**Background**

Our brand sells toys online to families with children of three and up. We want a remote control toy robot of human shape that also senses a hand in front of it. Parents judge it from a short video, then a courier throws the parcel about. Most returns in this trade are for snapped limbs, dead drives and batteries that no longer charge.

**Goals**

- Travel over smooth indoor floors at 0.15 m/s or more, turn on the spot, and seem to walk with legs and arms moving.
- React to a hand or an obstacle in front of the chest. Play sounds and light its eyes.
- Let a child pose the arms and hands. A raised arm holds 20 g in the hand.
- Play for 30 minutes on a charge, and recharge within 2.5 hours.
- Survive a held drive or a forced arm without damage.
- Open with ordinary screwdrivers, so that a battery can be replaced.

**Constraints**

- 100,000 a year. A low-priced product: cost decides between workable answers.
- Standing with arms straight down: at most 300 mm high, 180 mm wide and 100 mm deep. At most 500 g.
- For ten seconds each: 90 N pulling the head up, 90 N pulling an arm outward, 110 N pressing on the shoulders, and 30 N sideways or 20 N forward on a foot.
- It uses our existing infrared handset (38 kHz carrier) and our USB charging lead (5 V, barrel plug 3.5 x 1.35 mm).
- Toy safety to EN 71-1 and EN 62115. Dry indoor use.
- White with blue details.
- The maker is a toy factory with its own toolroom, moulding, painting and assembly lines. It buys from the usual regional suppliers of stampings, castings, turned and headed parts, springs, textiles, electronics and packaging.

**Design reasoning**

**Walking without walking motors**

The robot has to look as if it walks, but nobody asks it to climb. A true biped must carry its weight on one foot. At 500 g, with the foot some 40 mm from the middle, that takes 0.5 × 9.81 × 0.04 = 0.2 N m at a joint, several geared servos and balance control. That is not a low-priced toy. I put one small motor and a driven wheel in each boot and let everything else follow. Both wheels forward is a glide, opposite wheels turn it once the legs have swung to their stops, and pulsing them in turn pushes one foot ahead of the other.

The hips must then swing freely, here 15° each way. If thigh and boot were one rigid leg, the foot would tip with it, and over the 49 mm between wheel and toe roller one end would rise 49 × sin 15° = 13 mm. So each leg is a parallelogram: the thigh shell, 46 mm between hip and knee, and a link 11 mm behind it. The sole stays flat and the torso upright.

A centre-pivoted acetal rocker joins the thighs, so one goes back as the other goes forward. Two small springs under it bring the legs level. At full stride they give about 29 N mm at the hips, against about 28 N mm from an upper body of some 220 g, and half the weight of the thighs, sinking into the stride. That margin is thin, and one arm held level ahead puts its own 14 N mm on the hips through its rod, or 32 with 20 g in the hand. The springs then can't bring the legs level. Stiffer springs would cost stride, so this stays open: springs and stride must be worked out again before release.

**The drive in the boot**

With a 22 mm tyre, 0.15 m/s needs 130 rpm. A size 130 motor on one lithium cell gives about 9,200 rpm under load, so the reduction may be 71:1 at most. A worm would do it in one step, but it loses more power and locks when a child pushes the robot along. I use a crown wheel and three spur stages: 24/8 × 28/10 × 28/10 × 26/10 = 61:1. That gives 150 rpm and 0.17 m/s.

Running torque is 0.7 mN m × 61 × 0.65 = 28 N mm a wheel. Starting at 0.8 m/s² with 500 g and 5 % rolling drag takes 0.65 N in all, or 3.6 N mm a wheel. The rest is there to swing the legs.

A held wheel is the real gear load. The bare motor stalls at 3.7 mN m, and with no friction loss that is 35 N on the last gear and about 100 MPa in its teeth, too much for acetal. The controller therefore limits each motor to 0.6 A, or 0.96 mN m. That leaves 9.1 N and about 26 MPa, and 0.7 W of heat in the motor. After half a second at the limit it switches off.

The wheels sit on the inner side of the boots, on a 50 mm track, so that the tyres swing the legs before they turn the robot. Skids under toe and heel, 0.8 mm off the floor, catch it after about 3° of pitch. Starts and stops are ramped over 0.3 s. Even at the unloaded speed of 0.24 m/s that is 0.8 m/s², about half the acceleration I estimate would lift the rollers.

**Hips that take a child's hand**

A 30 N sideways push at the sole acts 131 mm below the hip. If the hip shaft took all of it, 30 × 131 = 3,930 N mm would give 185 MPa in 6 mm steel and 320 MPa in 5 mm. I choose 6 mm, one shaft for both legs, and put studs on the thighs that bear on the pelvis and share the load.

A 20 N forward push acts 85 mm below the knee and is held by the link: 20 × 85 / 10.6 = 160 N. That is about 10 MPa in the link's upper eye. It bends the 5 mm link shaft, 16.4 mm outside its support, to 160 × 16.4 / 12.3 = 213 MPa. The stop of the stride bears on the same shaft, 3.8 mm outside the support, and adds 20 × 46 × cos 15° / 11 × 3.8 / 12.3 = 25 MPa. Drawn low-carbon wire should yield above 300 MPa, which the supplier must confirm. Both shafts are cut from wire and pressed into an acetal hip block.

**Arms that follow and give way**

A rod from each side of the rocker swings a 7 mm crank at the shoulder, so the arms move with the legs at no motor cost. A solid connection would break: 10 N on the hand, 91 mm out, would put 130 N into the rod. Instead a spring of about 44 N presses the shoulder pod against the crank, and the joint slips at an estimated 80 N mm, or 11 N in the rod.

The other arm joints are moved by hand. Click detents would hold only in steps, so silicone washers, squeezed when the shells are screwed together, give friction at any angle. With the arm level, 20 g at 91 mm is 18 N mm, and the arm's own weight adds about 14. I expect the shoulder's lift joint to hold about 60.

Under a 90 N pull the coupling spring closes and the pod stands off by up to 2 mm. The acetal shaft then carries 90 N on 15 mm², 6 MPa.

**Shells, light and supply**

At 100,000 a year every plastic piece is injection moulded. The body is ABS in half shells, 1.8 mm thick on torso and legs and 1.5 mm on the arms, with about 1° of draft on most outer walls. Each half parts on one plane, and the screws that join the halves enter from the back or the inner side. Gears, wheels and the linkage to the arms are acetal, which runs well on steel. The tyres are TPE.

The handset's 38 kHz carrier settles the sensing: one receiver in the chest reads both the handset and the reflections from two emitters beside it. An opaque tube round each keeps stray light from crossing inside. The price is that a handset behind the robot reaches it only by reflection.

A protected 500 mAh cell lies in the back under a screwed cover, with a 300 mA charger below it. The cover presses the cell onto soft foam, 2 mm thick and squeezed to 1.6. If the cell swells by a tenth, 0.6 mm, the foam still has 1 mm. At most 1.6 A flows: two motors at 0.6 A and 0.4 A for sound and lamps. The supply lead has a plug series of its own, rated 3 A, so it fits no other socket. Speaker, motor and eye plugs are alike. A speaker in a motor's socket would be overloaded, so the line checks these before closing. Two thin leads run from each motor through knee, thigh and hip, with slack at each pivot. The arms have none.

**Closing it up**

Gearboxes are closed first, then boots round them, then thighs over the knees. The legs slide onto the hip shaft and an M3 screw at each end keeps them on, under a snap-in pad. Arms, legs and head are laid into the torso front, the leads are plugged in, and the back goes on with six screws. The leads that cross this seam are over 120 mm long, so the back can lie open beside the front while the cell is changed.

**Against the brief**

- Size: met, 265 mm high, about 152 mm over the hands and 88 mm deep.
- Mass: estimated at 400 g; to be weighed.
- Speed: met by calculation at the cell's nominal 3.7 V, 0.17 m/s; to be tested on a nearly empty cell.
- Turning on the spot: to be tested, since opposed wheels first swing the legs to their stops.
- Walking look: open, because of the thin spring margin, which is gone with one arm held ahead; to be tested once the springs are reworked.
- Play time: missed when everything runs at once. 0.5 Ah / 0.6 A = 50 minutes of gliding. With both motors at their running torque all the time, 2 × 0.48 A leaves 31 minutes before sound and lamps, so steady shuffling may fall short of 30; to be tested. With those at their full 0.4 A it is only 0.5 / 1.36 = 22 minutes. Half an hour then takes 0.5 × 1.36 = 0.68 Ah, so the robot needs a 0.8 Ah cell, with about a sixth in hand for ageing and my estimates, and a 0.4 A charger before it ships. The model has neither yet. Such a cell is about 8 x 25 x 40 mm, some 2 mm thicker and 5 mm longer, while the screws of the cell's cover clear the arm rods by only 0.9 mm. The layout of cell, cover and rods has to be worked out again.
- Charging: 0.5 / 0.3 = 1.7 hours plus the final taper, estimated 1.9. With the larger cell and charger it is 0.8 / 0.4 = 2 hours, or about 2.3 with a taper in proportion; to be tested.
- 20 g in the hand: to be tested, as it rests on washer friction.
- Posing: shoulder, elbow, wrist, fingers and thumb all turn by hand; how well they stay put is to be tested, as it rests on friction.
- Hand sensing: range to be tested.
- Sounds and lit eyes: met, with a speaker in the back and two red lamps in the head.
- Pulls and pushes: the shafts' 185 and 213 + 25 = 238 MPa are acceptable only if the supplier confirms the 300 MPa. The 10 MPa in the ABS link leaves out the notch of its eye, which has to be worked out. Shells, screws and shoulders are to be tested at all five loads.
- Held drive and forced arm: limited by current and by the slip coupling; to be tested.
- Charging lead: met, with a 3.5 x 1.35 mm socket.
- Handset: the carrier matches; range, above all from behind, is to be tested. If it falls short there, the back needs a receiver of its own, which the model lacks.
- Battery change: met. A screwdriver opens eight screws; then the cell is unplugged and lifted out. If it were stuck down, a parent who levers the soft pouch off with that screwdriver might pierce it and start a fire, so the foam sticks to the shell only, and the screwed cover holds the cell. Whether it stays free of rattle after a parcel's falls is to be tested.
- Colours: met, white shells with blue hands, shoulders and trim.
- Courier and returns: not shown. The packaging has yet to be designed, and limbs and drives drop-tested in it; the cell's life and its drain in storage have to be worked out.
- EN 71-1 and EN 62115: to be tested.
- Cost: not costed. The 47 screws are the first place to look for savings.

design.py (build123d, millimetres) builds the pieces and their assembly, and ends with product, the parts list, where each made piece names the folder of its shop programs. Its other words: bodies: what moves as one, the first standing still; joins: how the copies of a body hold; joints: a tree, each at 0 in the pose drawn; holds_by: the pair that keeps a setting, or hand, or load; flexible: thin and springy; rolls: how it runs on the floor; cables: drawn only; order: each copy with the way it comes from, and how far; show: about six seconds of the product at work; along: threaded on before the wire is fixed; yearly: how many are made in a year; spec: the ratings, loads, sizes and flows of such a product. Part 1 of 4:

FILE: design.py
"""Remote-controlled sensor toy robot, 265 mm: it glides and shuffles on a driven wheel in each boot.
The robot looks along -y, and its left side is +x. Limb pieces are drawn for the left side and mirrored.
The infrared handset and the USB charging lead are separate accessories, and are left out."""
import math
from bisect import bisect
from functools import cache
from itertools import accumulate

from build123d import *


X, Y, Z = Vector(1, 0, 0), Vector(0, 1, 0), Vector(0, 0, 1)
FRONT, BACK, INNER, OUTER = -1, 1, -1, 1  # the two halves of a shell, along y or along x

# Mouldings
WALL = 1.8  # torso, thighs and boots
THIN = 1.5  # arms and ribs
DRAFT = 1  # degrees, on the shells
RIB_DRAFT, CORE_DRAFT = 0.6, 0.7
PLAY, GLUE, PRESS = 0.2, 0.08, 0.06  # on the diameter: play of a free pivot and of a glued peg, and interference of what is pressed together
PIN_PLAY, KNURL_PRESS = 0.12, 0.03  # the same for what runs on a steel shaft, and for a small hub on a knurl

# Thread-forming screws, each in a well of one half and a boss of the other
SCREW_D, SCREW_L, SHORT_SCREW_L, WASHER_SCREW_L = 2.3, 8, 7, 6
SCREW_HEAD_D, SCREW_HEAD_H, WASHER_D = 4.4, 1.9, 7.5
PILOT_D, CLEAR_D, BOSS_D = 1.85, 2.5, 4.6
WELL_D, WELL_OD, WELL_FLOOR, SPIGOT = 4.9, 7.2, 1.6, 1

# Axes
WHEEL_Y, WHEEL_D = 20, 22
ROLLER_Y, ROLLER_D = -29, 12
BOOT_X, THIGH_X = 38.5, 37  # the seams of boot and thigh
KNEE_Z, THIGH_L = 87, 46
HIP_Z = KNEE_Z + THIGH_L
LINK_Y = 11  # the parallelogram's link lies this far behind the thigh's pivots
STRIDE = 15  # degrees each way
SHOULDER_X, SHOULDER_Z, SHOULDER_TILT = 50.5, 208.5, 18  # the lift hinge, and the slope of the swing axis
UPPER_ARM_L, FOREARM_L = 36, 36
KNUCKLE = (2.8, -24.5)  # x and z in the hand
THUMB_PIVOT = (-3.5, -5.8)
HEAD_Z = 241.7

POSE = {1: (10, 13, 24, -3, -16, 8), -1: (1, 13, 13, 15, -4, -4)}  # 1 is the left side, -1 the right
LIFT_RANGE, ELBOW_RANGE, FINGER_RANGE, THUMB_RANGE = (8, 110), (0, 91), (-20, 25), (-8, 32)

# Boot. Rows: height, front, back, width of the outer half, width of the inner half, fullness in front and behind, y of the widest line
SHIN = [(8, -15, 36.5, 24.5, 23.5, (0.66, 0.88), 10), (34, -15, 35.5, 26, 24.5, (0.64, 0.75), 10), (46, -14.5, 35, 26.5, 25, (0.62, 0.72), 9), (54, -16, 32, 24.3, 24.5, (0.62, 0.74), 7),
        (63, -19, 26, 19.8, 23.8, (0.64, 0.78), 3), (71, -22.5, 20.5, 17.7, 23.2, (0.68, 0.84), 0), (77, -24.3, 18.7, 17.5, 22.5, (0.7, 0.86), -1), (83, -22, 18, 17, 21, (0.7, 0.86), -1)]
FOOT = [(2, -45.8, 39, 29.2, 28.6, (0.7, 0.9), -13), (8, -46.6, 38.6, 29.2, 28.6, (0.69, 0.9), -14), (16, -46.6, 36, 27.8, 27.2, (0.67, 0.76), -16), (23, -45, 33.5, 25.3, 24.8, (0.65, 0.66), -16),
        (30, -41, 30, 21.8, 21.5, (0.62, 0.62), -14), (35, -34.5, 27, 18.3, 18.3, (0.6, 0.6), -10), (38.5, -24.5, 24, 15, 15, (0.58, 0.58), -4), (40.5, -11, 20, 11, 11, (0.58, 0.58), 3)]
CUFF = [(76.3, -25, 8, 16.6, 20.4, 0.72, -7), (77.5, -26, 8, 18.6, 22.8, 0.72, -7), (83.2, -23.8, 8, 17.3, 20.3, 0.72, -7)]
SOLE_Z = 2
TOE_CAP = [(-60, -4), (50, -4), (50, 7.5), (-13, 7.5), (-16, 16.5), (-19, 18.5), (-27, 18.5), (-31, 23.5), (-38, 33), (-44, 42), (-60, 42)]  # cap and sole band, from the side
TOE_ROOM = [TOE_CAP[0], (-9, TOE_CAP[0][1]), *TOE_CAP[4:]]  # only the cap is hollowed: the band is too low for a core
TOE_CAP_STEP = 1.2
TOE_FLUTES, TOE_FLUTE_Z = (5.5, 12, 18), (15, 25)  # from the seam; lower and upper end
SHIN_ARCH = (23, 40, 24)  # half width, height of the middle and rise of the arched panel
INSTEP_ROLL = (-16, 42, 8.6)  # y, z, diameter
ANKLE_Y, ANKLE_Z, ANKLE_D = 8.5, 34, 20.5
ANKLE_FACE = {OUTER: 30.3, INNER: 27.5}
ANKLE_CUP_D, ANKLE_CUP_H = 14.4, 2.4
BOOT_VENTS = [(12.5, 58), (15.5, 58.5), (18.5, 59)]
BOOT_SCREWS = [(1, -15, 68.5), (8, -37, 14), (7, 27.5, 44)]
SHIN_TIE_W, SHIN_TIE_TURN = 3.5, 25  # it joins the upper screw's well fully to the shin's wall
TONGUE = [(-10, 77), (16.5, 77), (16.5, 89), (13.5, 92), (3.5, 93.8), (-5, 93.8), (-10, 91)]  # the knee's tongue, from the side
TONGUE_HALF = 11
KNEE_CHEEK_D, KNEE_FACE_D = 19, 12.5
KNEE_CHEEK = {OUTER: (14.5, 20.5), INNER: (17.5, 23.7)}  # inside and outside, from the thigh's seam
SEAM_STEP = THIGH_X - BOOT_X
SKIDS, SKID_W, SKID_Z = [(-45, -37), (30, 38)], 4, 0.8  # under toe and heel, from and to: they catch the robot after 3 degrees of pitch

# Foot drive: module 0.5, 8:24 on a crown wheel, then 10:28, 10:28 and 10:26
MODULE, PRESSURE_ANGLE, SHIFT, BACKLASH = 0.5, 20, 0.3, 0.1
MOTOR_TEETH, CROWN_TEETH, PINION_TEETH, WHEEL_TEETH, AXLE_TEETH = 8, 24, 10, 28, 26
GEAR_RATIO = CROWN_TEETH / MOTOR_TEETH * (WHEEL_TEETH / PINION_TEETH) ** 2 * AXLE_TEETH / PINION_TEETH
LAST_STAGE = MODULE * (PINION_TEETH + AXLE_TEETH) / 2
STAGE = MODULE * (PINION_TEETH + WHEEL_TEETH) / 2
THIRD_Z, SECOND_Z, CROWN_Z = LAST_STAGE, LAST_STAGE + STAGE, LAST_STAGE + 2 * STAGE  # along the gearbox, from the axle
GEAR_W, PINION_W = 2.3, 3.2
SECOND_X, THIRD_X, AXLE_GEAR_X = -1.3, 1.5, 4.3  # where each wheel begins, across the gearbox
CROWN_X = (-5, -4.2, -2.85, -1.75, 1.3)  # hub, back of the disc, roots, tips, end of the pinion
CROWN_RING = (5.9, 7.2)
SHAFT_D, GEAR_SHAFT_L, AXLE_X, ROLLER_SHAFT_L = 2, 20, (-21.5, 11.5), 45
GEAR_SHAFT_X, GEAR_SHAFT_FLOAT, SHAFT_BOSS_D = -7.8, 0.3, 4.4  # where the gear shafts begin, their room at each end, and the bosses outside the case in which they end
AXLE_BOSS_D, AXLE_BOSS_X = 5.2, -4  # the axle's bearings, and where the lid's ends inside
MOTOR_D, MOTOR_FLATS, MOTOR_L, MOTOR_BOSS_D, MOTOR_BOSS_H, MOTOR_SHAFT_L = 20.1, 15.1, 25, 6.1, 1.6, 9  # size 130
MOTOR_TAB_Y, MOTOR_TAB_L, MOTOR_PINION_L = 0.33 * MOTOR_D, 3, 5
MOTOR_REAR_BOSS_D, PINION_COLLAR = 10, (5.2, 2)  # the largest rear boss of a size 130; diameter and length
MOTOR_Z = CROWN_Z + 5.3 + MOTOR_SHAFT_L
GEARBOX_LEAN, GEARBOX_HALF, GEARBOX_WALL = 17, 9, 1.3
GEARBOX = [(0, -8.7), (3.9, -8.7), (9.4, -3.4), (9.4, 30.5), (11.6, 33.5), (11.6, MOTOR_Z + MOTOR_L + 1.4), (0, MOTOR_Z + MOTOR_L + 1.4)]
GEARBOX_SCREWS = [(-2, y, MOTOR_Z - 4.6) for y in (-7.5, 7.5)]
GEARBOX_PEGS, GEARBOX_PEG_L = {OUTER: [(0, AXLE_BOSS_D), (58, 3.6)], INNER: [(26, 3.6), (58, 3.6)]}, 2.9  # place and diameter
WHEEL_X, WHEEL_W, RIM_D, ROLLER_W = 9.3, 7.7, 18, 16  # the wheel is on the inner side, under the hip: on this narrow track the tyres swing the legs before they can turn the robot

# Thigh, rows as for the boot
THIGH = [(89.8, -24.3, 16.5, 18, 21.3, (0.68, 0.8), -1), (92, -25.2, 17, 18.7, 22, (0.68, 0.8), -1), (100, -24.3, 17.3, 18.6, 22, (0.67, 0.8), -1), (110, -22.5, 17.5, 16.6, 21.7, (0.66, 0.8), 0),
         (120, -20, 17.6, 14, 21.3, (0.68, 0.84), 0), (130, -16.8, 17.6, 11.6, 21, (0.72, 0.86), 1), (136, -13.6, 16.9, 10, 21, (0.78, 0.86), 1), (140, -9.3, 11.5, 8, 21, (0.8, 0.84), 1),
         (142, -4.5, 5.5, 5, 21, (0.8, 0.8), 0.5), (142.7, -1.5, 2.5, 3, 21, (0.8, 0.8), 0.5)]
HIP_FACE, HIP_STEP_Z = 13.5, 115.5  # the inner half is cut back to this width beside the pelvis
PAD_SEAT, PAD_TILT = (12.6, 120), 12.5  # x and z of a point of the flat under the pad, and its lean
PAD = [(-9, 108), (-5.5, 101), (0.5, 100), (6, 104), (9, 132), (6, 137.5), (-2, 137.5), (-5.5, 134)]
PAD_H, PAD_RIBS = 4.3, (119, 123.5, 128)
PAD_CLIPS = [(-1, 106.5), (1.5, 124.5)]  # split clips with square barbs, which a child's pull can't cam out
CLIP_HALF, CLIP_W, CLIP_T, CLIP_L, CLIP_BARB = 2, 3.5, 1.1, 6, 0.45  # half the window; width, thickness, length and catch of each prong
KNEE_SCREW, THIGH_SCREW = (10.5, 0, KNEE_Z), (-1, -4, HIP_STEP_Z)

# Hip block, rocker, rods and shoulder cranks
HIP_SHAFT_D, HIP_SHAFT_L, LINK_SHAFT_D, LINK_SHAFT_L, KNEE_PIN_D, KNEE_PIN_L = 6, 86, 5, 80, 3, 16  # steel; each shaft carries both legs
SHAFT_POINT = 0.5  # the chamfer on their ends
HIP_SCREW_D, HIP_SCREW_L, HIP_SCREW_HEAD_D, HIP_TAP_L, HIP_DRILL_D, HIP_DRILL_L = 3, 6, 8, 7.5, 2.5, 10  # M3 in each end of the hip shaft
HIP_SEAT = HIP_SHAFT_L / 2 - PLAY - THIGH_X  # the face under that screw's head, from the thigh's seam
HIP_BEARING_L, HIP_BEARING_D = 7, 9.2  # in the thigh's inner half; the outer half has a second
LINK_HUB_W, LINK_HUB_D, LINK_TOP_D, LINK_W, LINK_T, LINK_GUIDE_Z = 6, 7.2, 8, 5.4, 4.2, 118
HIP_BLOCK_HALF, HIP_BLOCK_FRONT, HIP_BLOCK_H, HIP_CHEEK_T, HIP_BAR_T, HIP_COLLAR_D, HIP_PEG_D = 20.6, -5.7, 9.6, 4.4, 2.4, 9, 4
HIP_COLLAR_END = THIGH_X - HIP_FACE - PLAY
ROCKER_Y, ROCKER_T, ROCKER_REACH, ROCKER_HUB_L, BALL_D = -9, 3, 25.3, 7, 4
ROCKER_HUB_Y = HIP_BLOCK_FRONT - PLAY - ROCKER_HUB_L
ROCKER_SPRING = (3.6, 1.6)  # depth of each arm at the hub and at the ball
CENTRING_X, CENTRING_L, CENTRING_FREE, CENTRING_OD, CENTRING_WIRE, CENTRING_PIP = 17, 7.2, 9.4, 4, 0.45, (2.8, 1.3)  # two springs under the rocker bring the legs level
ROD_GUIDE, ROD_FLOAT = (21, 27.5, 193, 194.4), 0.3  # x and z of the rib behind each rod, and the rod's play to it and to the crank's collar
ROD_PIN, ROD_Y, ROD_T, ROD_EYE_D = (20, 153), 7, 2.6, 8.2  # x and z of the rocker's pins; the rods' plane is also the cranks' radius
CRANK_D, CRANK_HUB_D, CRANK_FLANGE_D = 11, 8.4, 14
CRANK_FLANGE, CRANK_STEP, CRANK_FINGER, CRANK_COLLAR, CRANK_END = (16, 17.6), 20.5, 26.8, 28, 29.5  # inward from the lift hinge, as are the next
SHAFT_HEAD, SHAFT_END, SHOULDER_SHAFT_D, SHAFT_SQUARE = (9.4, 11), 37.5, 5.2, 6.8
SHAFT_HEAD_D, SHAFT_ROOT_D, SHAFT_ROOT_END = 10.4, 6.4, 18.8
SPRING_OD, SPRING_WIRE, SPRING_FREE = 7.4, 1, 12.5
HIP_STUDS, HIP_STUD_D, HIP_STUD_PLAY = [(0, 139.6), (-5.5, 122.6)], 3.4, 0.15  # they bear on the pelvis when a leg is forced sideways
LEG_WIRES, LEG_SLOT = (3, 125), 5.2  # y and z where the motor leads pass from thigh to pelvis, and the slot that lets their plug through
LEAD_GRIP = (-6, 86)  # y and z where the boot's halves pinch them

# Torso. Rows: height, half width, depth in front, depth behind, fullness in front and behind
TRUNK = [(144.3, 29.3, 22, 20, 0.8, 0.94), (153, 29.8, 23, 21, 0.8, 0.94), (161, 33.5, 24, 23, 0.8, 0.94), (169, 38.4, 25, 25, 0.82, 0.94), (178, 40.8, 25.3, 26, 0.86, 0.94),
         (189, 41.5, 24.6, 26, 0.88, 0.92), (200, 41, 22, 25.7, 0.86, 0.9), (210, 38.5, 17.3, 24, 0.84, 0.88), (216, 35, 12.3, 20, 0.84, 0.86), (219.5, 29, 7.5, 15, 0.84, 0.86)]
CHEST = [(158, 38, 26.5, 0, 0.8, 0), (168, 41, 28.8, 0, 0.8, 0), (176, 42, 30.5, 0, 0.8, 0), (186, 42, 31.3, 0, 0.78, 0), (200, 40, 30, 0, 0.7, 0), (210, 36, 26.9, 0, 0.62, 0), (216, 31.5, 22, 0, 0.6, 0), (219.8, 26, 14, 0, 0.6, 0)]
CHEST_OUTLINE = [(0, 172.3), (9.5, 172.3), (17.5, 162.3), (37.5, 169.2), (39.8, 178), (40.5, 190), (32, 223), (0, 223)]  # the left half of it
SHIELD, SHIELD_H = [(0, 171.5), (10.5, 171.5), (18, 169), (36.5, 186), (32.5, 201.5), (26, 220), (0, 220)], 0.7  # the raised middle of the chest, at the seam
CHEST_FACETS = [((32, -24.3, 188), (16.4, -29.3, 174), (28, -22.5, 165.5)), ((32, -24.5, 188), (36, -18, 189), (28.5, -20, 206))]  # three points of each
COLLAR = ((0, -26.5, 210.3), 26, 70)  # the front edge of the dished collar, its slope and the radius of the dish
BACK_COLLAR = [(0, 15.5), (11, 15), (20, 9.5), (23.5, 0), (20.7, 0), (17.7, 7.7), (10, 12.3), (0, 12.7)]
BACK_COLLAR_RIDGE = [(0, 220.6), (9, 226.5), (15.5, 223.4)]  # its top, from the side
BELT = [(143.5, 30.9, 22.8, 21, 0.86, 0.95), (144.6, 31.3, 23.5, 21.7, 0.86, 0.95), (148, 31.1, 23.7, 21.7, 0.86, 0.95), (149.5, 28.5, 21.5, 19.5, 0.84, 0.95)]
PELVIS = [(0, 115.8, 21, 19.8), (8, 116.3, 20.5, 19.4), (15, 117.5, 19, 18.8), (22.7, 119.5, 16.8, 18)]  # x, bottom, depth in front and behind
TORSO_TOP = 219.5
# Raised plates on the belly: left half of the outline, y at its bottom, y at its top, fall-off toward the side, bevel
BELLY_PLATES = [([(0, 164), (15.5, 164), (11, 174), (0, 174)], -25.7, -26.5, 0, 0.3), ([(0, 157), (14.3, 157), (15.5, 165), (0, 165)], -24.2, -24.9, 0, 0.3),
                ([(0, 155.5), (6, 155.5), (9.4, 160), (9.4, 163.6), (0, 163.6)], -25.5, -26.4, 0, 0.8), ([(0, 146), (3.3, 146), (3.6, 156), (0, 156)], -24.6, -25, 0, 0.8),
                ([(0, 140.5), (2.8, 140.5), (4.3, 142.3), (2.8, 146.3), (0, 146.3)], -23.4, -25, 0, 0.8),
                ([(0, 134), (9.6, 134), (12.8, 138.3), (10, 141.3), (6, 141.3), (4, 139), (0, 139)], -22.1, -23.1, 0, 0.8),
                ([(0, 122.5), (7.5, 122.5), (13, 127), (13, 136), (0, 136)], -17.6, -21.6, 0, 3)]
BELT_WING = ([(5.8, 142), (12, 139.3), (20.3, 139.3), (12.3, 151.3), (7, 152), (5, 146.5)], -24.2, -26.6, 0.2, 1)
BELT_PLATE, BELT_PLATE_H = [(15, 148.2), (20, 144.3), (28.5, 144.8), (28.5, 147.6)], 0.6
CHEST_HATCH = [(0, 203.3), (4.8, 203.3), (6, 209.8), (0, 209.8)]
LENS_Z, LENS_PITCH, LENS_D, LENS_BAR = 186, 10.7, 6.2, 1.2
LENS_SEAT_Y, LENS_TIPS = -28.3, {-LENS_PITCH: -34, 0: -32.6, LENS_PITCH: -34}  # the y of each tip, by its x
LENS_ROD_D, LENS_NOSE, LENS_DOME, LENS_FLANGE, LENS_TAIL = 4, 6.9, 0.9, (5.2, 1.2), 3.7  # each lens is a rod in a black tube
TAB = [(0, 162.8), (3.3, 162.8), (4, 171.7), (0, 171.7)]
TAB_Z, TAB_FACE = 167.2, -28.7
TRIM = [(16.8, 156.3), (24, 153.5), (34, 153.5), (42, 169.4), (20.5, 162.2), (18.3, 160.8)]
TRIM_BORDER, TRIM_STEP = 1.3, 0.5  # its face stands proud of its edge
TRIM_T, TRIM_PEGS, PEG_D = 1.9, [(20.5, 158.2), (27.5, 161)], 2.6
TORSO_SCREWS = [(hand * x, y, z) for x, y, z in ((17.5, -6, 211.5), (33, -6, 178), (10, -3, 124)) for hand in (1, -1)]
NECK, NECK_FLANGE, NECK_FLANGE_T, NECK_D = (13, 11), (17, 15), 2.5, 19  # the square neck keys the head

# Boards and what they carry
BOARD_T, BOARD_R = 1.6, 2
MAIN_BOARD, MAIN_BOARD_Y, MAIN_BOARD_Z = (46, 40), -17.5, 182  # its size, its front face and its middle
MAIN_SCREWS = [(x, z) for x in (-18.5, 18.5) for z in (172, 195)]
HOOD_PEGS, HOOD_PEG_D = [(-LENS_PITCH, LENS_Z + 5), (LENS_PITCH, LENS_Z + 5)], 2
HOOD_SLEEVE_D, HOOD_WALL, RECEIVER_ROOM = 7.6, 1.2, (8.6, 4.6)  # the room's diameter and height
MAIN_SOCKETS = {"supply": (-10.5, 176), "speaker": (10, 176), "left motor": (10, 166.5), "right motor": (-10, 166.5), "eyes": (-6, 197.5)}
POWER_BOARD, POWER_BOARD_Y, POWER_BOARD_Z = (26, 24), 6.3, 148.5  # its size, its middle and its underside
JACK_AT, SWITCH_AT, POWER_SOCKETS = (-7, 7.5), (6, 15.9), {"cell": (6, -1.5), "out": (-6, -1.5)}
EYE_BOARD, EYE_BOARD_Y, EYE_LAMP_X, EYE_SOCKET_Z, EYE_SCREW = (27, 16), -8.5, 9.5, -5.8, (0, 1)
CELL, CELL_Y, CELL_Z = (37, 6, 25), 12.6, 171.5  # size 602535, its front face and its middle
CELL_PLAY, COVER_T, COVER_RIM, COVER_FENCE = 0.5, 1.5, (1.2, 4.4), (15.2, 10, 16)  # the rim's thickness and height; x, height and length of the fences
COVER_SCREWS = [(hand * 24.5, CELL_Y, CELL_Z + hand * 8.5) for hand in (1, -1)]
CHARGE_LAMP_AT, CHARGE_LAMP_HOLE_D = (-0.4, 16), 2
TAPE = (28, 1.6, 20)  # as the cover squeezes it; free, it is 2 mm thick
SPEAKER_D, SPEAKER_H, SPEAKER_Y, SPEAKER_Z = 28, 5, 17.3, 200.5
SOCKET_BODY, SOCKET_H, SOCKET_WALL, PLUG_H = {"PH": (3.9, 4.5, 2.8), "EH": (5, 3.8, 2.2)}, 6, 0.5, 8  # by JST series: width beyond its pins, depth, and from the pins to the keyed side
SOCKET_PITCH, SOCKET_PIN_W, SOCKET_HOLE_D = {"PH": 2, "EH": 2.5}, {"PH": 0.5, "EH": 0.64}, {"PH": 0.75, "EH": 1}
LOAD_PLUG, CELL_PLUG = ("PH", 2), ("PH", 3)  # series and poles; the cell's are plus, minus and thermistor
SUPPLY_PLUG = ("EH", 2)  # the supply lead has a series of its own at both ends: it fits no load's socket, and no load fits its sockets
JACK_HOLE_D = 8.2  # it takes the grip of the charging plug
JACK, JACK_AXIS, JACK_TABS = (6.4, 11.5, 6.5), 3.6, [(0, 0, 0), (0, -5, 0), (3.3, -2.5, 90)]  # barrel socket 3.5 x 1.35; x, y and turn of its terminals
SWITCH, SWITCH_TRAVEL, SWITCH_PINS, SWITCH_LEGS = (8.6, 4.5, 4.4), 2, (-2, 0, 2), (-4.1, 4.1)
TACT_W, TACT_H, TACT_STEM_D, TACT_TRAVEL = 6, 7, 3.5, 0.25
CRUSH_RIB_D, CRUSH, LENS_CRUSH = 1, 0.14, 0.08  # ribs in the button and the sensor hood, and how far each stands into the stem or the lens
LEAD_D, CELL_LEAD_D = 0.9, 1  # 28 and 26 AWG
HANK = (3.8, 178, 6, 10)  # y, z and the two radii of the leads' slack

# Head
HEAD_R, CROWN_R, CROWN_SEAT_R, HEAD_WALL = 22.7, 23.3, 22.1, 2
CROWN_W, CROWN_BACK_Z, CROWN_TIP_Z = 30, 4, -3
CROWN_TONGUE_W, CROWN_TONGUE_T = 6, 1.4  # it hangs through the seam, and the upper screw clamps it
EYE_X, EYE_Z, EYE_W, EYE_H, EYE_R, EYE_TURN = 11, -1.2, 12.4, 14.4, 14, 29
EYE_RIM_W, EYE_RIM_H = 1, 0.3
EAR_X, EAR_Z, EAR_D, EAR_T, EAR_TIP, EAR_KEY = 20.3, -1.2, 20, 1.9, 17, (4, 8)
MOUTH_Z, MOUTH_W = -12, 9
HEAD_SCREWS = [(0, CROWN_TONGUE_T / 2, 12), (0, -4, -13.5)]

# Arm
POD_BASE, POD_BASE_T = 13.5, 2.4  # from the lift hinge to the pod's base, and its thickness, which carries a pull on the arm
POD_SKIRT = [(-13.5, -15.6, 15, 14.2, 0.6), (-8, -15, 14.8, 13.8, 0.62), (-2, -13.5, 13.7, 12.6, 0.64), (3, -11, 11.4, 10, 0.62), (6, -8, 8.5, 7, 0.6)]
POD_BARREL = [(13.3, 0), (13.2, 6), (12.7, 9.5), (11.2, 12.6), (8.7, 15.2), (6.7, 15.2), (6.1, 14.2)]  # radius, height
POD_DOME, POD_RING_D = 16.6, {FRONT: 13, BACK: 12}
POD_RIDGE = [(-13.2, 10), (-13.2, 15.4), (0.5, 15.4), (5.5, 11.2), (5.5, 10)]
POD_SCREW = (0, -5.2, 0)
ARM_HEAD_R, ARM_HEAD_W, ARM_NECK_W = 9, 12.4, 11
# Rows: z, front, back, outer half, inner half, fullness
UPPER_ARM = [(-32, -5.6, 9.5, 10.7, 10.7, 0.85), (-29.5, -6.3, 9.8, 11, 11, 0.85), (-23.8, -11.3, 10.5, 11.3, 11.3, 0.85), (-21.5, -10, 9.5, 10.3, 10, 0.85), (-19, -6.9, 6.9, 6.3, 6.3, 0.95)]
FOREARM = [(-36, -8.8, 8.8, 7.5, 7.5, 0.8), (-30, -10, 10.3, 9.3, 7.7, 0.82), (-24, -11, 11.5, 10.6, 10.5, 0.85), (-12.5, -12, 12.8, 11.4, 11.6, 0.85), (-7, -6.5, 12.3, 11.1, 11.2, 0.85), (-4, -3.5, 9.6, 10.5, 10.5, 0.85)]
ELBOW_R, ELBOW_W, ELBOW_TONGUE = 7.8, 23, 10.8
ELBOW_LUG = (112, 128, 9.6)  # the lug on the tongue that stops the straight arm: from and to which angle, and its radius
UPPER_ARM_SCREWS, FOREARM_SCREW = [(1, 0, -21.8), (4.2, 0, -UPPER_ARM_L)], (1, 0, -26.3)
WRIST_D, WRIST_HEAD_D, WRIST_HEAD_H = 6, 9, 1.4
# Silicone washers, squeezed as each pair of shells is screwed shut, keep the arm as it is posed: bore, outside, free and fitted thickness
ARM_WASHER, HAND_WASHER = (7, 12, 1.5, 1.25), (4.5, 7, 1, 0.78)
WASHER_PIP = (HAND_WASHER[0] + 0.2, 0.62)  # diameter and height of the pips on which the washers of wrist and knuckles are stretched
WRIST_RAMP = (1.5, 0.42)  # length and rise of the lead-in by which the forearm's ribs ride onto the wrist's washer
PALM = [(7.8, -0.2), (11.5, -8), (11.8, -14), (10.3, -21), (7.3, -25), (1.5, -26), (-0.5, -21.5), (0.3, -17), (-2, -12.3), (-7, -9.7), (-9, -4.5), (-7.6, -0.2)]
HAND_W = 25
HAND_PLATE = [(7.5, -4), (9.8, -3.5), (12.8, -8), (13.4, -14.5), (11.7, -20.5), (9.3, -20.5), (10.7, -14), (10.4, -8.3)]
KNUCKLE_D, FINGER_HUB_D, FINGER_PIN_D, FINGER_PLAY = 8, 7, 3, 0.15
FINGERS = [(2.9, -0.6), (4.2, -2.8), (1.8, -5.8), (-7.5, -7.7), (-12.6, -6.1), (-14, -2.5), (-10.3, 1.2), (-2, 2.2)]
FINGERS_W = 21.6
THUMB = [(-1.5, 2.4), (-6.3, 0.6), (-12.6, -1.3), (-13.3, -4), (-14.4, -8.3), (-13.2, -11.2), (-11.2, -14.6), (-8.5, -13.3), (-9.8, -10.3), (-9.8, -7.3), (-7.8, -4.2), (-1, -2.4)]
THUMB_Y, THUMB_HUB_D = (-8.6, -2), 7.2
PALM_SCREW, PALM_TIES = (4.5, SPIGOT, -16.3), (3.5, 1.1)  # it keeps the knuckles shut on the fingers' pins; widths of its ties to the palm and to the back of the hand


# ---------------------------------------------------------------- modelling helpers

def tan(degrees):
    return math.tan(math.radians(degrees))


def polar(radius, degrees):
    return radius * math.cos(math.radians(degrees)), radius * math.sin(math.radians(degrees))


def point(axis, level, u, v):
    """The point at this level along "x", "y" or "z"; u and v are the two other coordinates, in their order."""
    return Vector({"x": (level, u, v), "y": (u, level, v), "z": (u, v, level)}[axis])


def both_sides(half):
    """A whole outline from the half of it that begins and ends on u = 0."""
    return half[1:-1] + [(-u, v) for u, v in half[-2:0:-1]]


def box_outline(u0, u1, v0, v1):
    return [(u0, v0), (u1, v0), (u1, v1), (u0, v1)]


def inset(outline, by):
    """The polygon with each side moved inward."""
    corners = [Vector(*p) for p in outline]
    turn = math.copysign(1, sum(a.cross(b).Z for a, b in zip(corners, corners[1:] + corners[:1])))
    moved = []
    for before, here, after in zip(corners[-1:] + corners[:-1], corners, corners[1:] + corners[:1]):
        a, b = Z.cross(here - before).normalized() * turn, Z.cross(after - here).normalized() * turn
        moved.append(tuple(here + (a + b) * (by / (1 + a.dot(b))))[:2])
    return moved


def tiers(axis, levels, corner=0):
    """A solid through polygons, (level, outline) each, with straight sides between them and rounded corners."""
    wires = [Wire.make_polygon([point(axis, level, *p) for p in outline]) for level, outline in levels]
    return Solid.make_loft([w.fillet_2d(corner, w.vertices()) for w in wires] if corner else wires, ruled=True)


def slab(axis, outline, start, end, draft=0, corner=0):
    """A polygon extruded along the axis from start to end, narrowing by the draft."""
    if draft:
        return tiers(axis, [(start, outline), (end, inset(outline, abs(end - start) * tan(draft)))], corner)
    wire = Wire.make_polygon([point(axis, start, *p) for p in outline])
    return Solid.extrude(Face(wire.fillet_2d(corner, wire.vertices()) if corner else wire), point(axis, end - start, 0, 0))


def post(at, way, d, length, draft=0):
    """A round pin of diameter d at its start, widening by the draft."""
    plane = Plane(Vector(at), z_dir=way)
    return Solid.make_cone(d / 2, d / 2 + length * tan(draft), length, plane) if draft else Solid.make_cylinder(d / 2, length, plane)


def turned(profile, at, way):
    """A closed profile of (radius, height) revolved about the way."""
    plane = Plane(Vector(at), z_dir=way)
    face = Face(Wire.make_polygon([plane.from_local_coords((r, 0, h)) for r, h in profile]))
    return Solid.revolve(face, 360, Axis(plane.origin, way))


def lead_pin(at, way, d, length, draft=0):
    """A pin with a chamfered end, where it has the diameter d."""
    return turned([(0, 0), (d / 2 + length * tan(draft), 0), (d / 2, length - 0.4), (d / 2 - 0.4, length), (0, length)], at, way)


def ball(at, radius, way=Z):
    return Solid.make_sphere(radius, Plane(Vector(at), z_dir=way))


def dome(at, way, d, rise):
    """A shallow dome on a circle of diameter d."""
    plane, r = Plane(Vector(at), z_dir=way), d / 2
    sphere = (r * r + rise * rise) / (2 * rise)
    rim, middle, top = (plane.from_local_coords((q, 0, math.sqrt(sphere ** 2 - q * q) - sphere + rise)) for q in (r, r / 2, 0))
    wire = Wire([Edge.make_line(plane.origin, rim), Edge.make_three_point_arc(rim, middle, top), Edge.make_line(top, plane.origin)])
    return Solid.revolve(Face(wire), 360, Axis(plane.origin, way))


def behind(solid, at, normal, wall=0):
    """What lies behind a plane, and a wall's thickness further back."""
    normal = Vector(normal).normalized()
    return solid.split(Plane(Vector(at) - normal * wall, z_dir=normal), Keep.BOTTOM)


def reach(solid, at, way):
    """How far it is along the way to where the solid ends."""
    return max((p - Vector(at)).dot(way) for p, _ in solid.find_intersection_points(Axis(Vector(at), way)))


def flowing(rows, step=0.1):
    """Rows at fine steps, on curves that pass through the given rows and never overshoot them."""
    spans = [b[0] - a[0] for a, b in zip(rows, rows[1:])]
    rates = [[(v - u) / h for u, v in zip(a, b)] for a, b, h in zip(rows, rows[1:], spans)]
    slopes = [rates[0], *([2 * p * q / (p + q) if p * q > 0 else 0 for p, q in zip(a, b)] for a, b in zip(rates, rates[1:])), rates[-1]]
    fine = []
    for a, b, p, q, h in zip(rows, rows[1:], slopes, slopes[1:], spans):
        count = round(h / step)
        for t in (k / count for k in range(count)):
            fine.append([(1 + 2 * t) * (1 - t) ** 2 * u + t * (1 - t) ** 2 * h * m + t * t * (3 - 2 * t) * v + t * t * (t - 1) * h * n for u, v, m, n in zip(a, b, p, q)])
    return fine + [list(rows[-1])]


def walled(row, fine, wall):
    """The row a wall's thickness inside the rows, or outside them for a negative wall."""
    near = [(r, math.copysign(math.sqrt(wall ** 2 - (r[0] - row[0]) ** 2), wall)) for r in fine if abs(r[0] - row[0]) < abs(wall)]
    least, most = (min, max) if wall > 0 else (max, min)
    return [row[0], most(r[1] + w for r, w in near), least(r[2] - w for r, w in near), least(r[3] - w for r, w in near), *row[4:]] if near else row


def hull(rows, along, across, pull, wall=0, span=None, creased=False):
    """Half a sculpted body, standing on the parting plane through the origin and drafted along the pull.
    Rows: place along, from and to across, height, fullness (0.55 an ellipse, 1 nearly square; two if the sides differ) and where the crest lies across.
    With a wall it is the room inside, which reaches just past the parting; span gives its two ends. A creased hull is straight from row to row."""
    rows = [(*r[:4], *(r[4] if isinstance(r[4], tuple) else (r[4], r[4])), r[5] if len(r) > 5 else (r[1] + r[2]) / 2) for r in rows]
    first, last = span or (rows[0][0] + max(wall, 0), rows[-1][0] - max(wall, 0))
    fine = flowing(rows)
    fine = [[first, *fine[0][1:]]] * (first < fine[0][0] - 0.01) + fine + [[last, *fine[-1][1:]]] * (last > fine[-1][0] + 0.01)
    inside = [r for r in fine if first - 0.01 < r[0] < last + 0.01]
    if creased:
        picked = [walled(r, fine, wall) for r in [inside[0], *(r for r in rows if first + 0.5 < r[0] < last - 0.5), inside[-1]]]
    else:
        inside = [walled(r, fine, wall) for r in inside]
        run = [0, *accumulate(math.hypot(b[0] - a[0], max(abs(v - u) for u, v in zip(a[1:4], b[1:4]))) for a, b in zip(inside, inside[1:]))]
        count = max(round(run[-1] / 4), 8)
        spots = [(min(bisect(run, s := run[-1] * k / count), len(run) - 1), s) for k in range(count + 1)]
        picked = [[u + (v - u) * (s - run[i - 1]) / (run[i] - run[i - 1]) for u, v in zip(inside[i - 1], inside[i])] for i, s in spots]
    wires, under = [], 0.8
    for k, (s, low, high, height, full, fuller, crest) in enumerate(picked):
        a, b = picked[max(k - 1, 0)], picked[min(k + 1, len(picked) - 1)]
        lean = tan(1.5 * DRAFT) * min(math.hypot(1, max(abs(b[1] - a[1]), abs(b[2] - a[2])) / (b[0] - a[0])), 2.5)
        tilt = tan(DRAFT) * (first + last - 2 * s) / (last - first)
        left, right = low + lean * full * height, high - lean * fuller * height
        poles = [(low - lean * under, -under), (left, full * height), (crest + full * (left - crest), height), (crest + fuller * (right - crest), height), (right, fuller * height), (high + lean * under, -under)]
        poles = [along * (s + tilt * w) + across * u + pull * w for u, w in poles]
        wires.append(Wire([Edge.make_bspline(poles, [0] * 4 + [0.5] * 2 + [1] * 4, 3), Edge.make_line(poles[-1], poles[0])]))
    return behind(Solid.make_loft(wires, ruled=creased), pull * (-0.4 if wall > 0 else 0), -pull)


def limb(rows, side, wall=0, **more):
    """The outer or inner half of a limb that is split at x = 0."""
    return hull([(z, front, back, outer if side == OUTER else inner, *rest) for z, front, back, outer, inner, *rest in rows], Z, Y, X * side, wall, **more)


def trunk(rows, side, wall=0, **more):
    """The front or back half of a body that is split at y = 0."""
    return hull([(z, -half, half, *((front, full) if side == FRONT else (back, fuller))) for z, half, front, back, full, fuller in rows], Z, X, Y * side, wall, **more)


def mirrored(part):
    with BuildPart() as twin:
        add(part)
        mirror(about=Plane.YZ, mode=Mode.REPLACE)
    return twin.part


def swung(outline, degrees, about=(0, 0)):
    """The outline turned anticlockwise about its origin, and set down at a point."""
    c, s = polar(1, degrees)
    return [(about[0] + u * c - v * s, about[1] + u * s + v * c) for u, v in outline]


def arc_slot(axis, centre, radius, angles, d, start, end):
    """A slot of width d along an arc, with round ends."""
    at = lambda r, a, level=start: point(axis, level, *swung([(r, 0)], a, centre)[0])
    a, b = angles
    over = math.degrees(math.atan(d / 2 / radius))
    tip = math.hypot(radius, d / 2)
    arcs = [(at(radius + d / 2, a), at(radius + d / 2, (a + b) / 2), at(radius + d / 2, b)), (at(radius + d / 2, b), at(tip, b + over), at(radius - d / 2, b)),
            (at(radius - d / 2, b), at(radius - d / 2, (a + b) / 2), at(radius - d / 2, a)), (at(radius - d / 2, a), at(tip, a - over), at(radius + d / 2, a))]
    return Solid.extrude(Face(Wire([Edge.make_three_point_arc(*arc) for arc in arcs])), point(axis, end - start, 0, 0))


def oval(axis, centre, radii, start, end):
    """An elliptical prism; the larger radius lies along z."""
    plane = Plane(point(axis, start, *centre), x_dir=Z, z_dir=point(axis, 1, 0, 0))
    return Solid.extrude(Face(Wire([Edge.make_ellipse(radii[1], radii[0], plane)])), point(axis, end - start, 0, 0))


def within(rooms, pull):
    """These rooms, and all that lies behind the parting plane: bosses and ribs are cut off by it, inside the wall."""
    return post((0, 0, 0), -pull, 700, 60).fuse(*rooms)


def well_tubes(spots, way, limit):
    """Tubes in which the screw heads sink; each spot is where a tube's floor meets the boss of the other half, and way points to the head."""
    return [post(Vector(at) - way * SPIGOT, way, WELL_OD, 50, RIB_DRAFT) & limit for at in spots]


def well_bores(spots, way):
    nest, hole, head = BOSS_D / 2 + 0.08, CLEAR_D / 2, WELL_D / 2
    profile = [(0, -SPIGOT - 0.1), (nest + 0.15, -SPIGOT - 0.1), (nest, 0), (hole, 0), (hole, WELL_FLOOR), (head, WELL_FLOOR), (head + 50 * tan(RIB_DRAFT), 50 + WELL_FLOOR), (0, 50 + WELL_FLOOR)]
    return [turned(profile, at, way) for at in spots]


def bosses(spots, way, limit, d=BOSS_D):
    return [post(at, way, d, 50, CORE_DRAFT) & limit for at in spots]


def pilot(at, way, depth, d=PILOT_D, true_at=None, lead=0.3):
    """A cored hole with a lead-in. A deep one is drafted, and has its diameter at the depth true_at."""
    r = lambda level: d / 2 + ((true_at - level) * tan(CORE_DRAFT) if true_at else 0)
    return turned([(0, -0.1), (r(0) + lead + 0.05, -0.1), (r(lead), lead), (r(depth), depth), (0, depth)], at, way)


def pilots(spots, way, limit, d=PILOT_D):
    """Holes down each boss, as far as the level of the wall."""
    across = Plane(Vector(), z_dir=way)
    rim = [across.from_local_coords((*polar(d / 2, a), 0)) for a in (10, 130, 250)]
    return [pilot(at, way, min(min(reach(limit, Vector(at) + r, way) for r in rim) - 0.5, 8 * d), d, 4.5) for at in spots]


# ---------------------------------------------------------------- boots

def gearbox_frame(hand=1):
    """On the axle in the boot's coordinates, with z along the gear train; the wheel is on the inner side."""
    return Pos(0, WHEEL_Y, WHEEL_D / 2) * Rot(GEARBOX_LEAN, 0, 0) * Rot(0, 0, 0 if hand > 0 else 180)


def cheek_scoop(side, wall=0):
    """Room in the boot for the thigh's cheek."""
    return post((SEAM_STEP + side * (KNEE_CHEEK[side][0] - 0.3 - wall), 0, KNEE_Z), X * side, KNEE_CHEEK_D + 0.6 + 2 * wall, 15, DRAFT)


@cache
def boot_bodies(side, wall=0):
    """Shin, foot, toe cap with the sole band, ankle cone and knee tongue; with a wall, the rooms in them."""
    past, face = -0.4 * side * bool(wall), ANKLE_FACE[side] - wall
    shin = limb(SHIN, side, wall) - cheek_scoop(side, wall)
    cap = limb(FOOT, side, wall - TOE_CAP_STEP, span=(SOLE_Z + 0.3 + wall, 37)) & slab("x", inset(TOE_ROOM if wall else TOE_CAP, wall), -side, 35 * side, 2)
    cone = turned([(0, 10), (17.5 - wall, 10), (17 - wall, face - 11), (13.3 - wall, face - 3), (ANKLE_D / 2 + 0.3 - wall, face), (0, face)], (0, ANKLE_Y, ANKLE_Z), X * side)
    if wall:
        cone = behind(cone, X * side * (face - ANKLE_CUP_H), X * side)
    return [shin, limb(FOOT, side, wall), cap, cone, slab("x", inset(TONGUE, wall), past, SEAM_STEP + side * (TONGUE_HALF - wall), RIB_DRAFT)]


def boot_trimmings(side):
    """Cuff, arched shin panel, instep roll and skids."""
    half, middle, rise = SHIN_ARCH
    arch = limb(SHIN, side, -0.4, span=(30, 68)) & oval("y", (0, middle), (half, rise), 2, -28)
    y, z, d = INSTEP_ROLL
    end = 12.5 if side == OUTER else 15
    roll = turned([(0, 0), (d / 2 + 0.1, 0), (d / 2, 8), (d / 2 - 1, 8.8), (d / 2 - 1.1, end), (0, end + 0.5)], (0, y, z), X * side)
    apron = slab("x", [(y - 2, z + 3.4), (y - 3.7, z + 1.9), (y - 8.5, z - 4.2), (y, z - 3)], 0, 7.9 * side, RIB_DRAFT)
    skids = [slab("x", [(a, SOLE_Z + 0.6), (a + 2, SKID_Z), (b - 2, SKID_Z), (b, SOLE_Z + 0.6)], 0, side * SKID_W / 2) for a, b in SKIDS]
    return [limb(CUFF, side, creased=True) - cheek_scoop(side, 0.2), arch, roll, apron, *skids]


def boot_rooms(side, wall):
    y, z, d = INSTEP_ROLL
    return [*boot_bodies(side, wall), post((-0.4 * side, y, z), X * side, d - 2 * wall, 8.8 - wall, -DRAFT), post((0, y, z), X * side, d - 2.2 - 2 * wall, 12.5 - wall, -DRAFT)]


def boot_openings(side):
    """Windows in the sole for wheel, gearbox and roller, and in the tongue for the link and the motor leads."""
    wheel = WHEEL_X + WHEEL_W + 0.8 if side == INNER else GEARBOX_HALF + 0.5
    long = 9.6 if side == INNER else 8.4
    return [slab("x", box_outline(WHEEL_Y - long - 0.2, WHEEL_Y + long + 0.2, 0, 5.4), -side, side * wheel, RIB_DRAFT),
            slab("z", box_outline(-side, side * (ROLLER_W / 2 + 0.3), ROLLER_Y - 6.6, ROLLER_Y + 6.6), 0, 5.2),
            slab("x", [(5.5, 90), (13, 88), (17.5, 88), (17.5, 96), (4, 96)], -side, SEAM_STEP + side * (LINK_HUB_W / 2 + 0.4), DRAFT),
            slab("x", box_outline(-8, -3.5, 89.5, 96), -side, SEAM_STEP + side * 4, DRAFT)]


def toe_flutes(side):
    """Short upright flutes in the toe cap, which run out toward the side so that they leave the mould."""
    cap, flutes = boot_bodies(side)[2], []
    for x in TOE_FLUTES:
        heights = [TOE_FLUTE_Z[0] + (TOE_FLUTE_Z[1] - 0.25 * x - TOE_FLUTE_Z[0]) * k / 3 for k in range(4)]
        floor = [(0.6 - reach(cap, (side * x, 0, z), -Y), z) for z in heights]
        flutes.append(slab("x", [*floor, (-52, heights[-1] + 1), (-52, heights[0] - 1)], side * x, side * (x + 7), -DRAFT))
    return flutes

def boot_half(side):
    way, face = X * side, ANKLE_FACE[side]
    limit = within(boot_rooms(side, WALL / 2), way)
    sockets = [((gearbox_frame() * Pos(side * (GEARBOX_HALF + 0.1), 0, z)).position, d) for z, d in GEARBOX_PEGS[side]]
    link_seat = (SEAM_STEP + side * (LINK_HUB_W / 2 + 0.2), LINK_Y, KNEE_Z)
    roller_seat, roller_hole = side * (ROLLER_W / 2 + 0.3), (ROLLER_SHAFT_L - ROLLER_W) / 2
    with BuildPart() as boot:
        for body in boot_bodies(side) + boot_trimmings(side):
            add(body)
        for room in boot_rooms(side, WALL):
            add(room, mode=Mode.SUBTRACT)
        add(boot_openings(side) + toe_flutes(side), mode=Mode.SUBTRACT)
        # ankle: a cup in the face, and a line across the cone
        add(post((side * (face - ANKLE_CUP_H), ANKLE_Y, ANKLE_Z), way, ANKLE_CUP_D, 5), mode=Mode.SUBTRACT)
        for end in (-1, 1):
            line = [(face - 0.5, 6), (face - 0.5, 10.3), (face - 3.4, 13), (face - 7, 14.7), (face - 7, 17), (face + 1, 17), (face + 1, 6)]
            add(slab("z", [(side * x, ANKLE_Y + end * r) for x, r in line], ANKLE_Z - 0.45, ANKLE_Z + 0.45), mode=Mode.SUBTRACT)
        # seats of gearbox, link pin and roller shaft
        for at, d in sockets:
            add(bosses([at], way, limit, d + 2.8))
            add(pilots([at], way, limit, d + 0.1), mode=Mode.SUBTRACT)
        add(bosses([link_seat], way, limit, KNEE_PIN_D + 2.8))
        add(slab("x", box_outline(ROLLER_Y - 2.2, ROLLER_Y + 2.2, SOLE_Z + 0.8, ROLLER_D / 2 + 2.2), roller_seat, 35 * side, -RIB_DRAFT) & limit)
        add(pilot(link_seat, way, KNEE_PIN_L / 2 - LINK_HUB_W / 2, KNEE_PIN_D + 0.03), mode=Mode.SUBTRACT)
        add(pilot((roller_seat, ROLLER_Y, ROLLER_D / 2), way, roller_hole, SHAFT_D + 0.03, roller_hole), mode=Mode.SUBTRACT)
        y, z = LEAD_GRIP  # a notched rib keeps the knee's swing from the motor's solder tags
        add(slab("x", box_outline(y - 2.6, y + 1.9, z - 0.6, z + 0.6), 0, 13 * side, -RIB_DRAFT) & limit)
        add(slab("x", box_outline(y - LEAD_D - 0.05, y + LEAD_D + 0.05, z - 1, z + 1), -side, side * 0.45 * LEAD_D), mode=Mode.SUBTRACT)
        eye = WELL_OD + PLAY + 2 * tan(RIB_DRAFT) * (KNEE_SCREW[0] + SPIGOT - (TONGUE_HALF - WALL if side == OUTER else -TONGUE_HALF))
        add(post((0, 0, KNEE_Z), way, eye, TONGUE_HALF + 2), mode=Mode.SUBTRACT)
        if side == OUTER:
            add(bosses(BOOT_SCREWS, way, limit))
            add(pilots(BOOT_SCREWS, way, limit), mode=Mode.SUBTRACT)
            add([slab("x", swung(box_outline(-0.6, 0.6, -2.5, 2.5), 25, at), 12, 28, -DRAFT) for at in BOOT_VENTS], mode=Mode.SUBTRACT)
        else:
            add(dome((ANKLE_CUP_H - face, ANKLE_Y, ANKLE_Z), way, ANKLE_CUP_D - 2, 1.4))
            bearing = Vector(-WHEEL_X - WHEEL_W - PLAY, WHEEL_Y, WHEEL_D / 2)  # it carries the axle's end beyond the wheel, on a rib from the sole
            add(bosses([bearing], way, limit, AXLE_BOSS_D))
            add(slab("x", box_outline(WHEEL_Y - 0.7, WHEEL_Y + 0.7, SOLE_Z + 1, bearing.Z), bearing.X - 1, -35, -RIB_DRAFT) & limit)
            add(pilot(bearing, way, bearing.X - AXLE_X[0] + 0.8, SHAFT_D + PIN_PLAY, lead=0.5), mode=Mode.SUBTRACT)
            add(well_tubes(BOOT_SCREWS, way, limit))
            tie = swung(box_outline(-WELL_OD, 0, -SHIN_TIE_W / 2, SHIN_TIE_W / 2), SHIN_TIE_TURN, BOOT_SCREWS[0][1:])
            add(slab("x", tie, -PLAY, -35, -RIB_DRAFT) & limit)
            add(well_bores(BOOT_SCREWS, way), mode=Mode.SUBTRACT)
    return boot.part


@cache
def make_left_boot_outer():
    return boot_half(OUTER)


@cache
def make_left_boot_inner():
    return boot_half(INNER)


def make_right_boot_outer():
    return mirrored(make_left_boot_outer())


def make_right_boot_inner():
    return mirrored(make_left_boot_inner())


def make_ankle_disc():
    """A split ring round a sunken dome, glued into the outer ankle; z points outward."""
    cup, rim = (ANKLE_CUP_D - GLUE) / 2, ANKLE_D / 2
    with BuildPart() as disc:
        with BuildSketch(Plane.XZ):
            Polygon((0, -ANKLE_CUP_H + 0.1), (cup - 0.3, -ANKLE_CUP_H + 0.1), (cup, -ANKLE_CUP_H + 0.5), (cup, 0), (rim, 0), (rim - 0.3, 1.3), (cup - 0.7, 1.3), (cup - 1.2, -1.2), (0, -1.2), align=None)
        revolve(axis=Axis.Z)
        add(dome((0, 0, -1.2), Z, 2 * cup - 4, 1.6))
        with Locations((0, rim - 2, 1.3), (0, 2 - rim, 1.3)):
            Box(0.9, 5.4, 0.8, mode=Mode.SUBTRACT)
    return disc.part


# ---------------------------------------------------------------- foot drives

def gear_face(teeth, shift, phase=0):
    """Involute teeth about z, with one tooth at the phase angle."""
    pitch = MODULE * teeth / 2
    base, root, tip = pitch * math.cos(math.radians(PRESSURE_ANGLE)), pitch - MODULE * (1.25 - shift), pitch + MODULE * (shift + (0.85 if shift > 0 else 1))
    involute = lambda r: math.degrees(math.sqrt((r / base) ** 2 - 1) - math.acos(base / r)) if r > base else 0
    thick = MODULE * (math.pi / 2 + 2 * shift * tan(PRESSURE_ANGLE)) - BACKLASH / 2
    half = lambda r: math.degrees(thick / 2 / pitch) + involute(pitch) - involute(r)
    start, edges = max(base, root), []
    for middle in (phase + 360 * k / teeth for k in range(teeth)):
        for way in (-1, 1):
            edges.append(Edge.make_three_point_arc(*(polar(r, middle + way * half(r)) for r in (start, (start + tip) / 2, tip))))
            if start > root:
                edges.append(Edge.make_line(*(polar(r, middle + way * half(start)) for r in (root, start))))
        edges.append(Edge.make_line(polar(tip, middle - half(tip)), polar(tip, middle + half(tip))))
        edges.append(Edge.make_line(polar(root, middle + half(start)), polar(root, middle + 360 / teeth - half(start))))
    return Face(Wire(edges))


def spur(teeth, shift, start, end):
    """A pinion has a tooth on x, and a wheel a gap."""
    return Solid.extrude(Pos(0, 0, start) * gear_face(teeth, shift, 0 if shift > 0 else 180 / teeth), Z * (end - start))


def make_motor_pinion():
    """A full collar takes the shaft first, and keeps the thin wall under the teeth from splitting."""
    d, long = PINION_COLLAR
    with BuildPart() as pinion:
        add(spur(MOTOR_TEETH, SHIFT, 0, MOTOR_PINION_L))
        add(post((0, 0, 0), -Z, d + 0.1, long, -DRAFT))
        add(pilot((0, 0, -long), Z, MOTOR_PINION_L + long + 1, SHAFT_D - KNURL_PRESS), mode=Mode.SUBTRACT)
    return pinion.part


def make_crown_wheel():
    """Face teeth for the motor's pinion round a pinion of its own; z lies across the gearbox."""
    hub, back, roots, tips, end = CROWN_X
    sections = []
    for r, foot, head in ((CROWN_RING[0], 0.48, 0.2), (CROWN_RING[1], 0.66, 0.1)):  # half the tooth's thickness at root and tip
        sections.append((r, [(-foot, roots - 0.05), (foot, roots - 0.05), (head, tips), (-head, tips)]))
    with BuildPart() as crown:
        with Locations((0, 0, back)):
            Cylinder(CROWN_RING[1] + 0.1, roots - back, align=(Align.CENTER, Align.CENTER, Align.MIN))
        add(post((0, 0, hub), Z, 4.2, back - hub))
        with PolarLocations(0, CROWN_TEETH, 180 / CROWN_TEETH):
            add(tiers("x", sections))
        add(spur(PINION_TEETH, SHIFT, roots, end))
        Hole((SHAFT_D + PIN_PLAY) / 2)
    return crown.part


def make_compound_gear():
    with BuildPart() as gear:
        add(spur(WHEEL_TEETH, -SHIFT, 0, GEAR_W))
        add(spur(PINION_TEETH, SHIFT, GEAR_W, GEAR_W + PINION_W))
        Hole((SHAFT_D + PIN_PLAY) / 2)
    return gear.part


def make_axle_gear():
    with BuildPart() as gear:
        add(spur(AXLE_TEETH, -SHIFT, 0, GEAR_W + 0.2))
        add(post((0, 0, 0), Z, 4, GEARBOX_HALF - GEARBOX_WALL - 0.15 - AXLE_GEAR_X))
        add(pilot((0, 0, 0), Z, 5, SHAFT_D - KNURL_PRESS), mode=Mode.SUBTRACT)
    return gear.part


def make_axle():
    """Knurled under the gear and under the wheel; the knurls are drawn smooth."""
    with BuildPart() as axle:
        with Locations((0, 0, AXLE_X[0])):
            Cylinder(SHAFT_D / 2, AXLE_X[1] - AXLE_X[0], align=(Align.CENTER, Align.CENTER, Align.MIN))
        chamfer(axle.edges().filter_by(GeomType.CIRCLE), 0.2)
    return axle.part


def make_wheel():
    wide, rim = WHEEL_W, RIM_D / 2
    with BuildPart() as wheel:
        with BuildSketch(Plane.XZ):
            Polygon((0, 0), (2.4, 0), (2.4, 0.5), (rim + 0.9, 0.5), (rim + 0.9, 1.5), (rim, 1.5), (rim - 0.07, wide - 0.4), (rim - 0.4, wide), (rim - 1.4, wide), (rim - 1.5, 2), (2.5, 2), (2.4, wide), (0, wide), align=None)
        revolve(axis=Axis.Z)
        add(pilot((0, 0, 0), Z, wide + 1, SHAFT_D - KNURL_PRESS), mode=Mode.SUBTRACT)
    return wheel.part


def make_tyre():
    with BuildPart() as tyre:
        with Locations((0, 0, 1.5)):
            Cylinder(WHEEL_D / 2, WHEEL_W - 1.9, align=(Align.CENTER, Align.CENTER, Align.MIN))
        fillet(tyre.edges().filter_by(GeomType.CIRCLE), 0.8)
        Hole(RIM_D / 2 - 0.25)  # stretched on
    return tyre.part


def make_roller():
    """A barrel on a middle web, so that it can also scrub sideways when the robot spins."""
    r, half = ROLLER_D / 2, ROLLER_W / 2
    with BuildPart() as roller:
        with BuildSketch(Plane.XZ):
            Polygon((0, 0), (r, 0), (r - 0.07, half - 2), (r - 0.5, half - 0.5), (r - 1.6, half - 0.5), (r - 1.7, 0.8), (2.4, 0.8), (2.3, half), (0, half), align=None)
            mirror(about=Plane.XZ)
        revolve(axis=Axis.Z)
        Hole((SHAFT_D + PLAY) / 2)
    return roller.part


def gearbox_body(side, wall=0):
    return slab("x", inset(both_sides(GEARBOX), wall), -0.4 * side * bool(wall), side * (GEARBOX_HALF - wall), RIB_DRAFT, 2.4 - wall)


def gearbox_openings(side):
    """The motor's rear bearing and terminals stand out of the end."""
    return [slab("x", box_outline(-MOTOR_TAB_Y - 1, MOTOR_TAB_Y + 1, MOTOR_Z + MOTOR_L - 1, MOTOR_Z + MOTOR_L + 3), -side, side * (MOTOR_REAR_BOSS_D / 2 + 0.15))]


def gearbox_half(side):
    way, floor = X * side, GEARBOX_HALF - GEARBOX_WALL
    limit = within([gearbox_body(side, GEARBOX_WALL / 2)], way)
    ends = {CROWN_Z: (CROWN_X[0], CROWN_X[-1]), SECOND_Z: (SECOND_X, SECOND_X + GEAR_W + PINION_W), THIRD_Z: (THIRD_X, THIRD_X + GEAR_W + PINION_W)}
    seats = [(end[side > 0] + 0.15 * side, 0, z) for z, end in ends.items()]
    bottom = GEAR_SHAFT_X + GEAR_SHAFT_L * (side == OUTER) + side * GEAR_SHAFT_FLOAT  # of the gear shafts' holes
    bearing = (floor if side == OUTER else AXLE_BOSS_X, 0, 0)
    with BuildPart() as half:
        add(gearbox_body(side))
        add(gearbox_body(side, GEARBOX_WALL), mode=Mode.SUBTRACT)
        add(slab("x", box_outline(-13, 13, MOTOR_Z - 1.3, MOTOR_Z - 0.15), 0, side * (floor + 0.5), -RIB_DRAFT) & limit)  # the motor's bulkhead
        add([post((0, 0, MOTOR_Z - 2), Z, MOTOR_BOSS_D + 0.1, 3), *gearbox_openings(side)], mode=Mode.SUBTRACT)
        add(bosses(seats, way, limit, 3.9))
        add([lead_pin((side * GEARBOX_HALF, 0, z), way, d, GEARBOX_PEG_L) for z, d in GEARBOX_PEGS[side]])
        if side == OUTER:
            add([lead_pin((GEARBOX_HALF, 0, z), way, SHAFT_BOSS_D, bottom + 1 - GEARBOX_HALF, DRAFT) for z in ends])
        else:
            add(bosses([bearing], way, limit, AXLE_BOSS_D))
        add([pilot(at, way, deep := side * (bottom - at[0]), SHAFT_D + 0.02, deep) for at in seats], mode=Mode.SUBTRACT)
        add(pilot(bearing, way, GEARBOX_HALF, SHAFT_D + PIN_PLAY), mode=Mode.SUBTRACT)
        if side == OUTER:
            add(bosses(GEARBOX_SCREWS, way, limit))
            add([slab("x", box_outline(1.15 * y, 1.8 * y, z - 1.7, z + 1.7), 0, floor + 0.5, -DRAFT) & limit for _, y, z in GEARBOX_SCREWS])  # ties to the wall
            add(pilots(GEARBOX_SCREWS, way, limit), mode=Mode.SUBTRACT)
        else:
            add(well_tubes(GEARBOX_SCREWS, way, limit))
            add(well_bores(GEARBOX_SCREWS, way), mode=Mode.SUBTRACT)
    return half.part


def make_gearbox_case():
    return gearbox_half(OUTER)


def make_gearbox_lid():
    return gearbox_half(INNER)


# ---------------------------------------------------------------- thighs

@cache
def thigh_bodies(side, wall=0):
    """The shell, open below, and its knee cheek; with a wall, the rooms in them."""
    shell = limb(THIGH, side, wall, span=(THIGH[0][0] - (wall >= WALL), THIGH[-1][0] - wall))
    if side == OUTER:
        shell = behind(shell, (PAD_SEAT[0], 0, PAD_SEAT[1]), (1, 0, tan(PAD_TILT)), wall)
    else:
        shell -= slab("y", inset([(-HIP_FACE, HIP_STEP_Z), (-HIP_FACE, 150), (-30, 150), (-30, HIP_STEP_Z - 8.5)], -wall), -30, 30)
    inside, outside = KNEE_CHEEK[side]
    start, r = -0.4 if wall else inside, KNEE_CHEEK_D / 2 - wall
    cheek = turned([(0, start), (r + (inside - start) * tan(DRAFT), start), (r - 0.04, inside + 2 - wall / 2), (KNEE_FACE_D / 2 - wall / 2, outside - wall), (0, outside - wall)], (0, 0, KNEE_Z), X * side)
    return [shell, cheek]


def thigh_openings(side):
    """At the back, the knee's tongue and the top of the link show through."""
    return [slab("x", box_outline(8, 20, 87, 96.5), -side, side * (TONGUE_HALF + 0.6), DRAFT),
            slab("x", [(8, 134), (19, 128), (19, 143), (8, 143)], -side, side * (LINK_HUB_W / 2 + 0.5), DRAFT)]
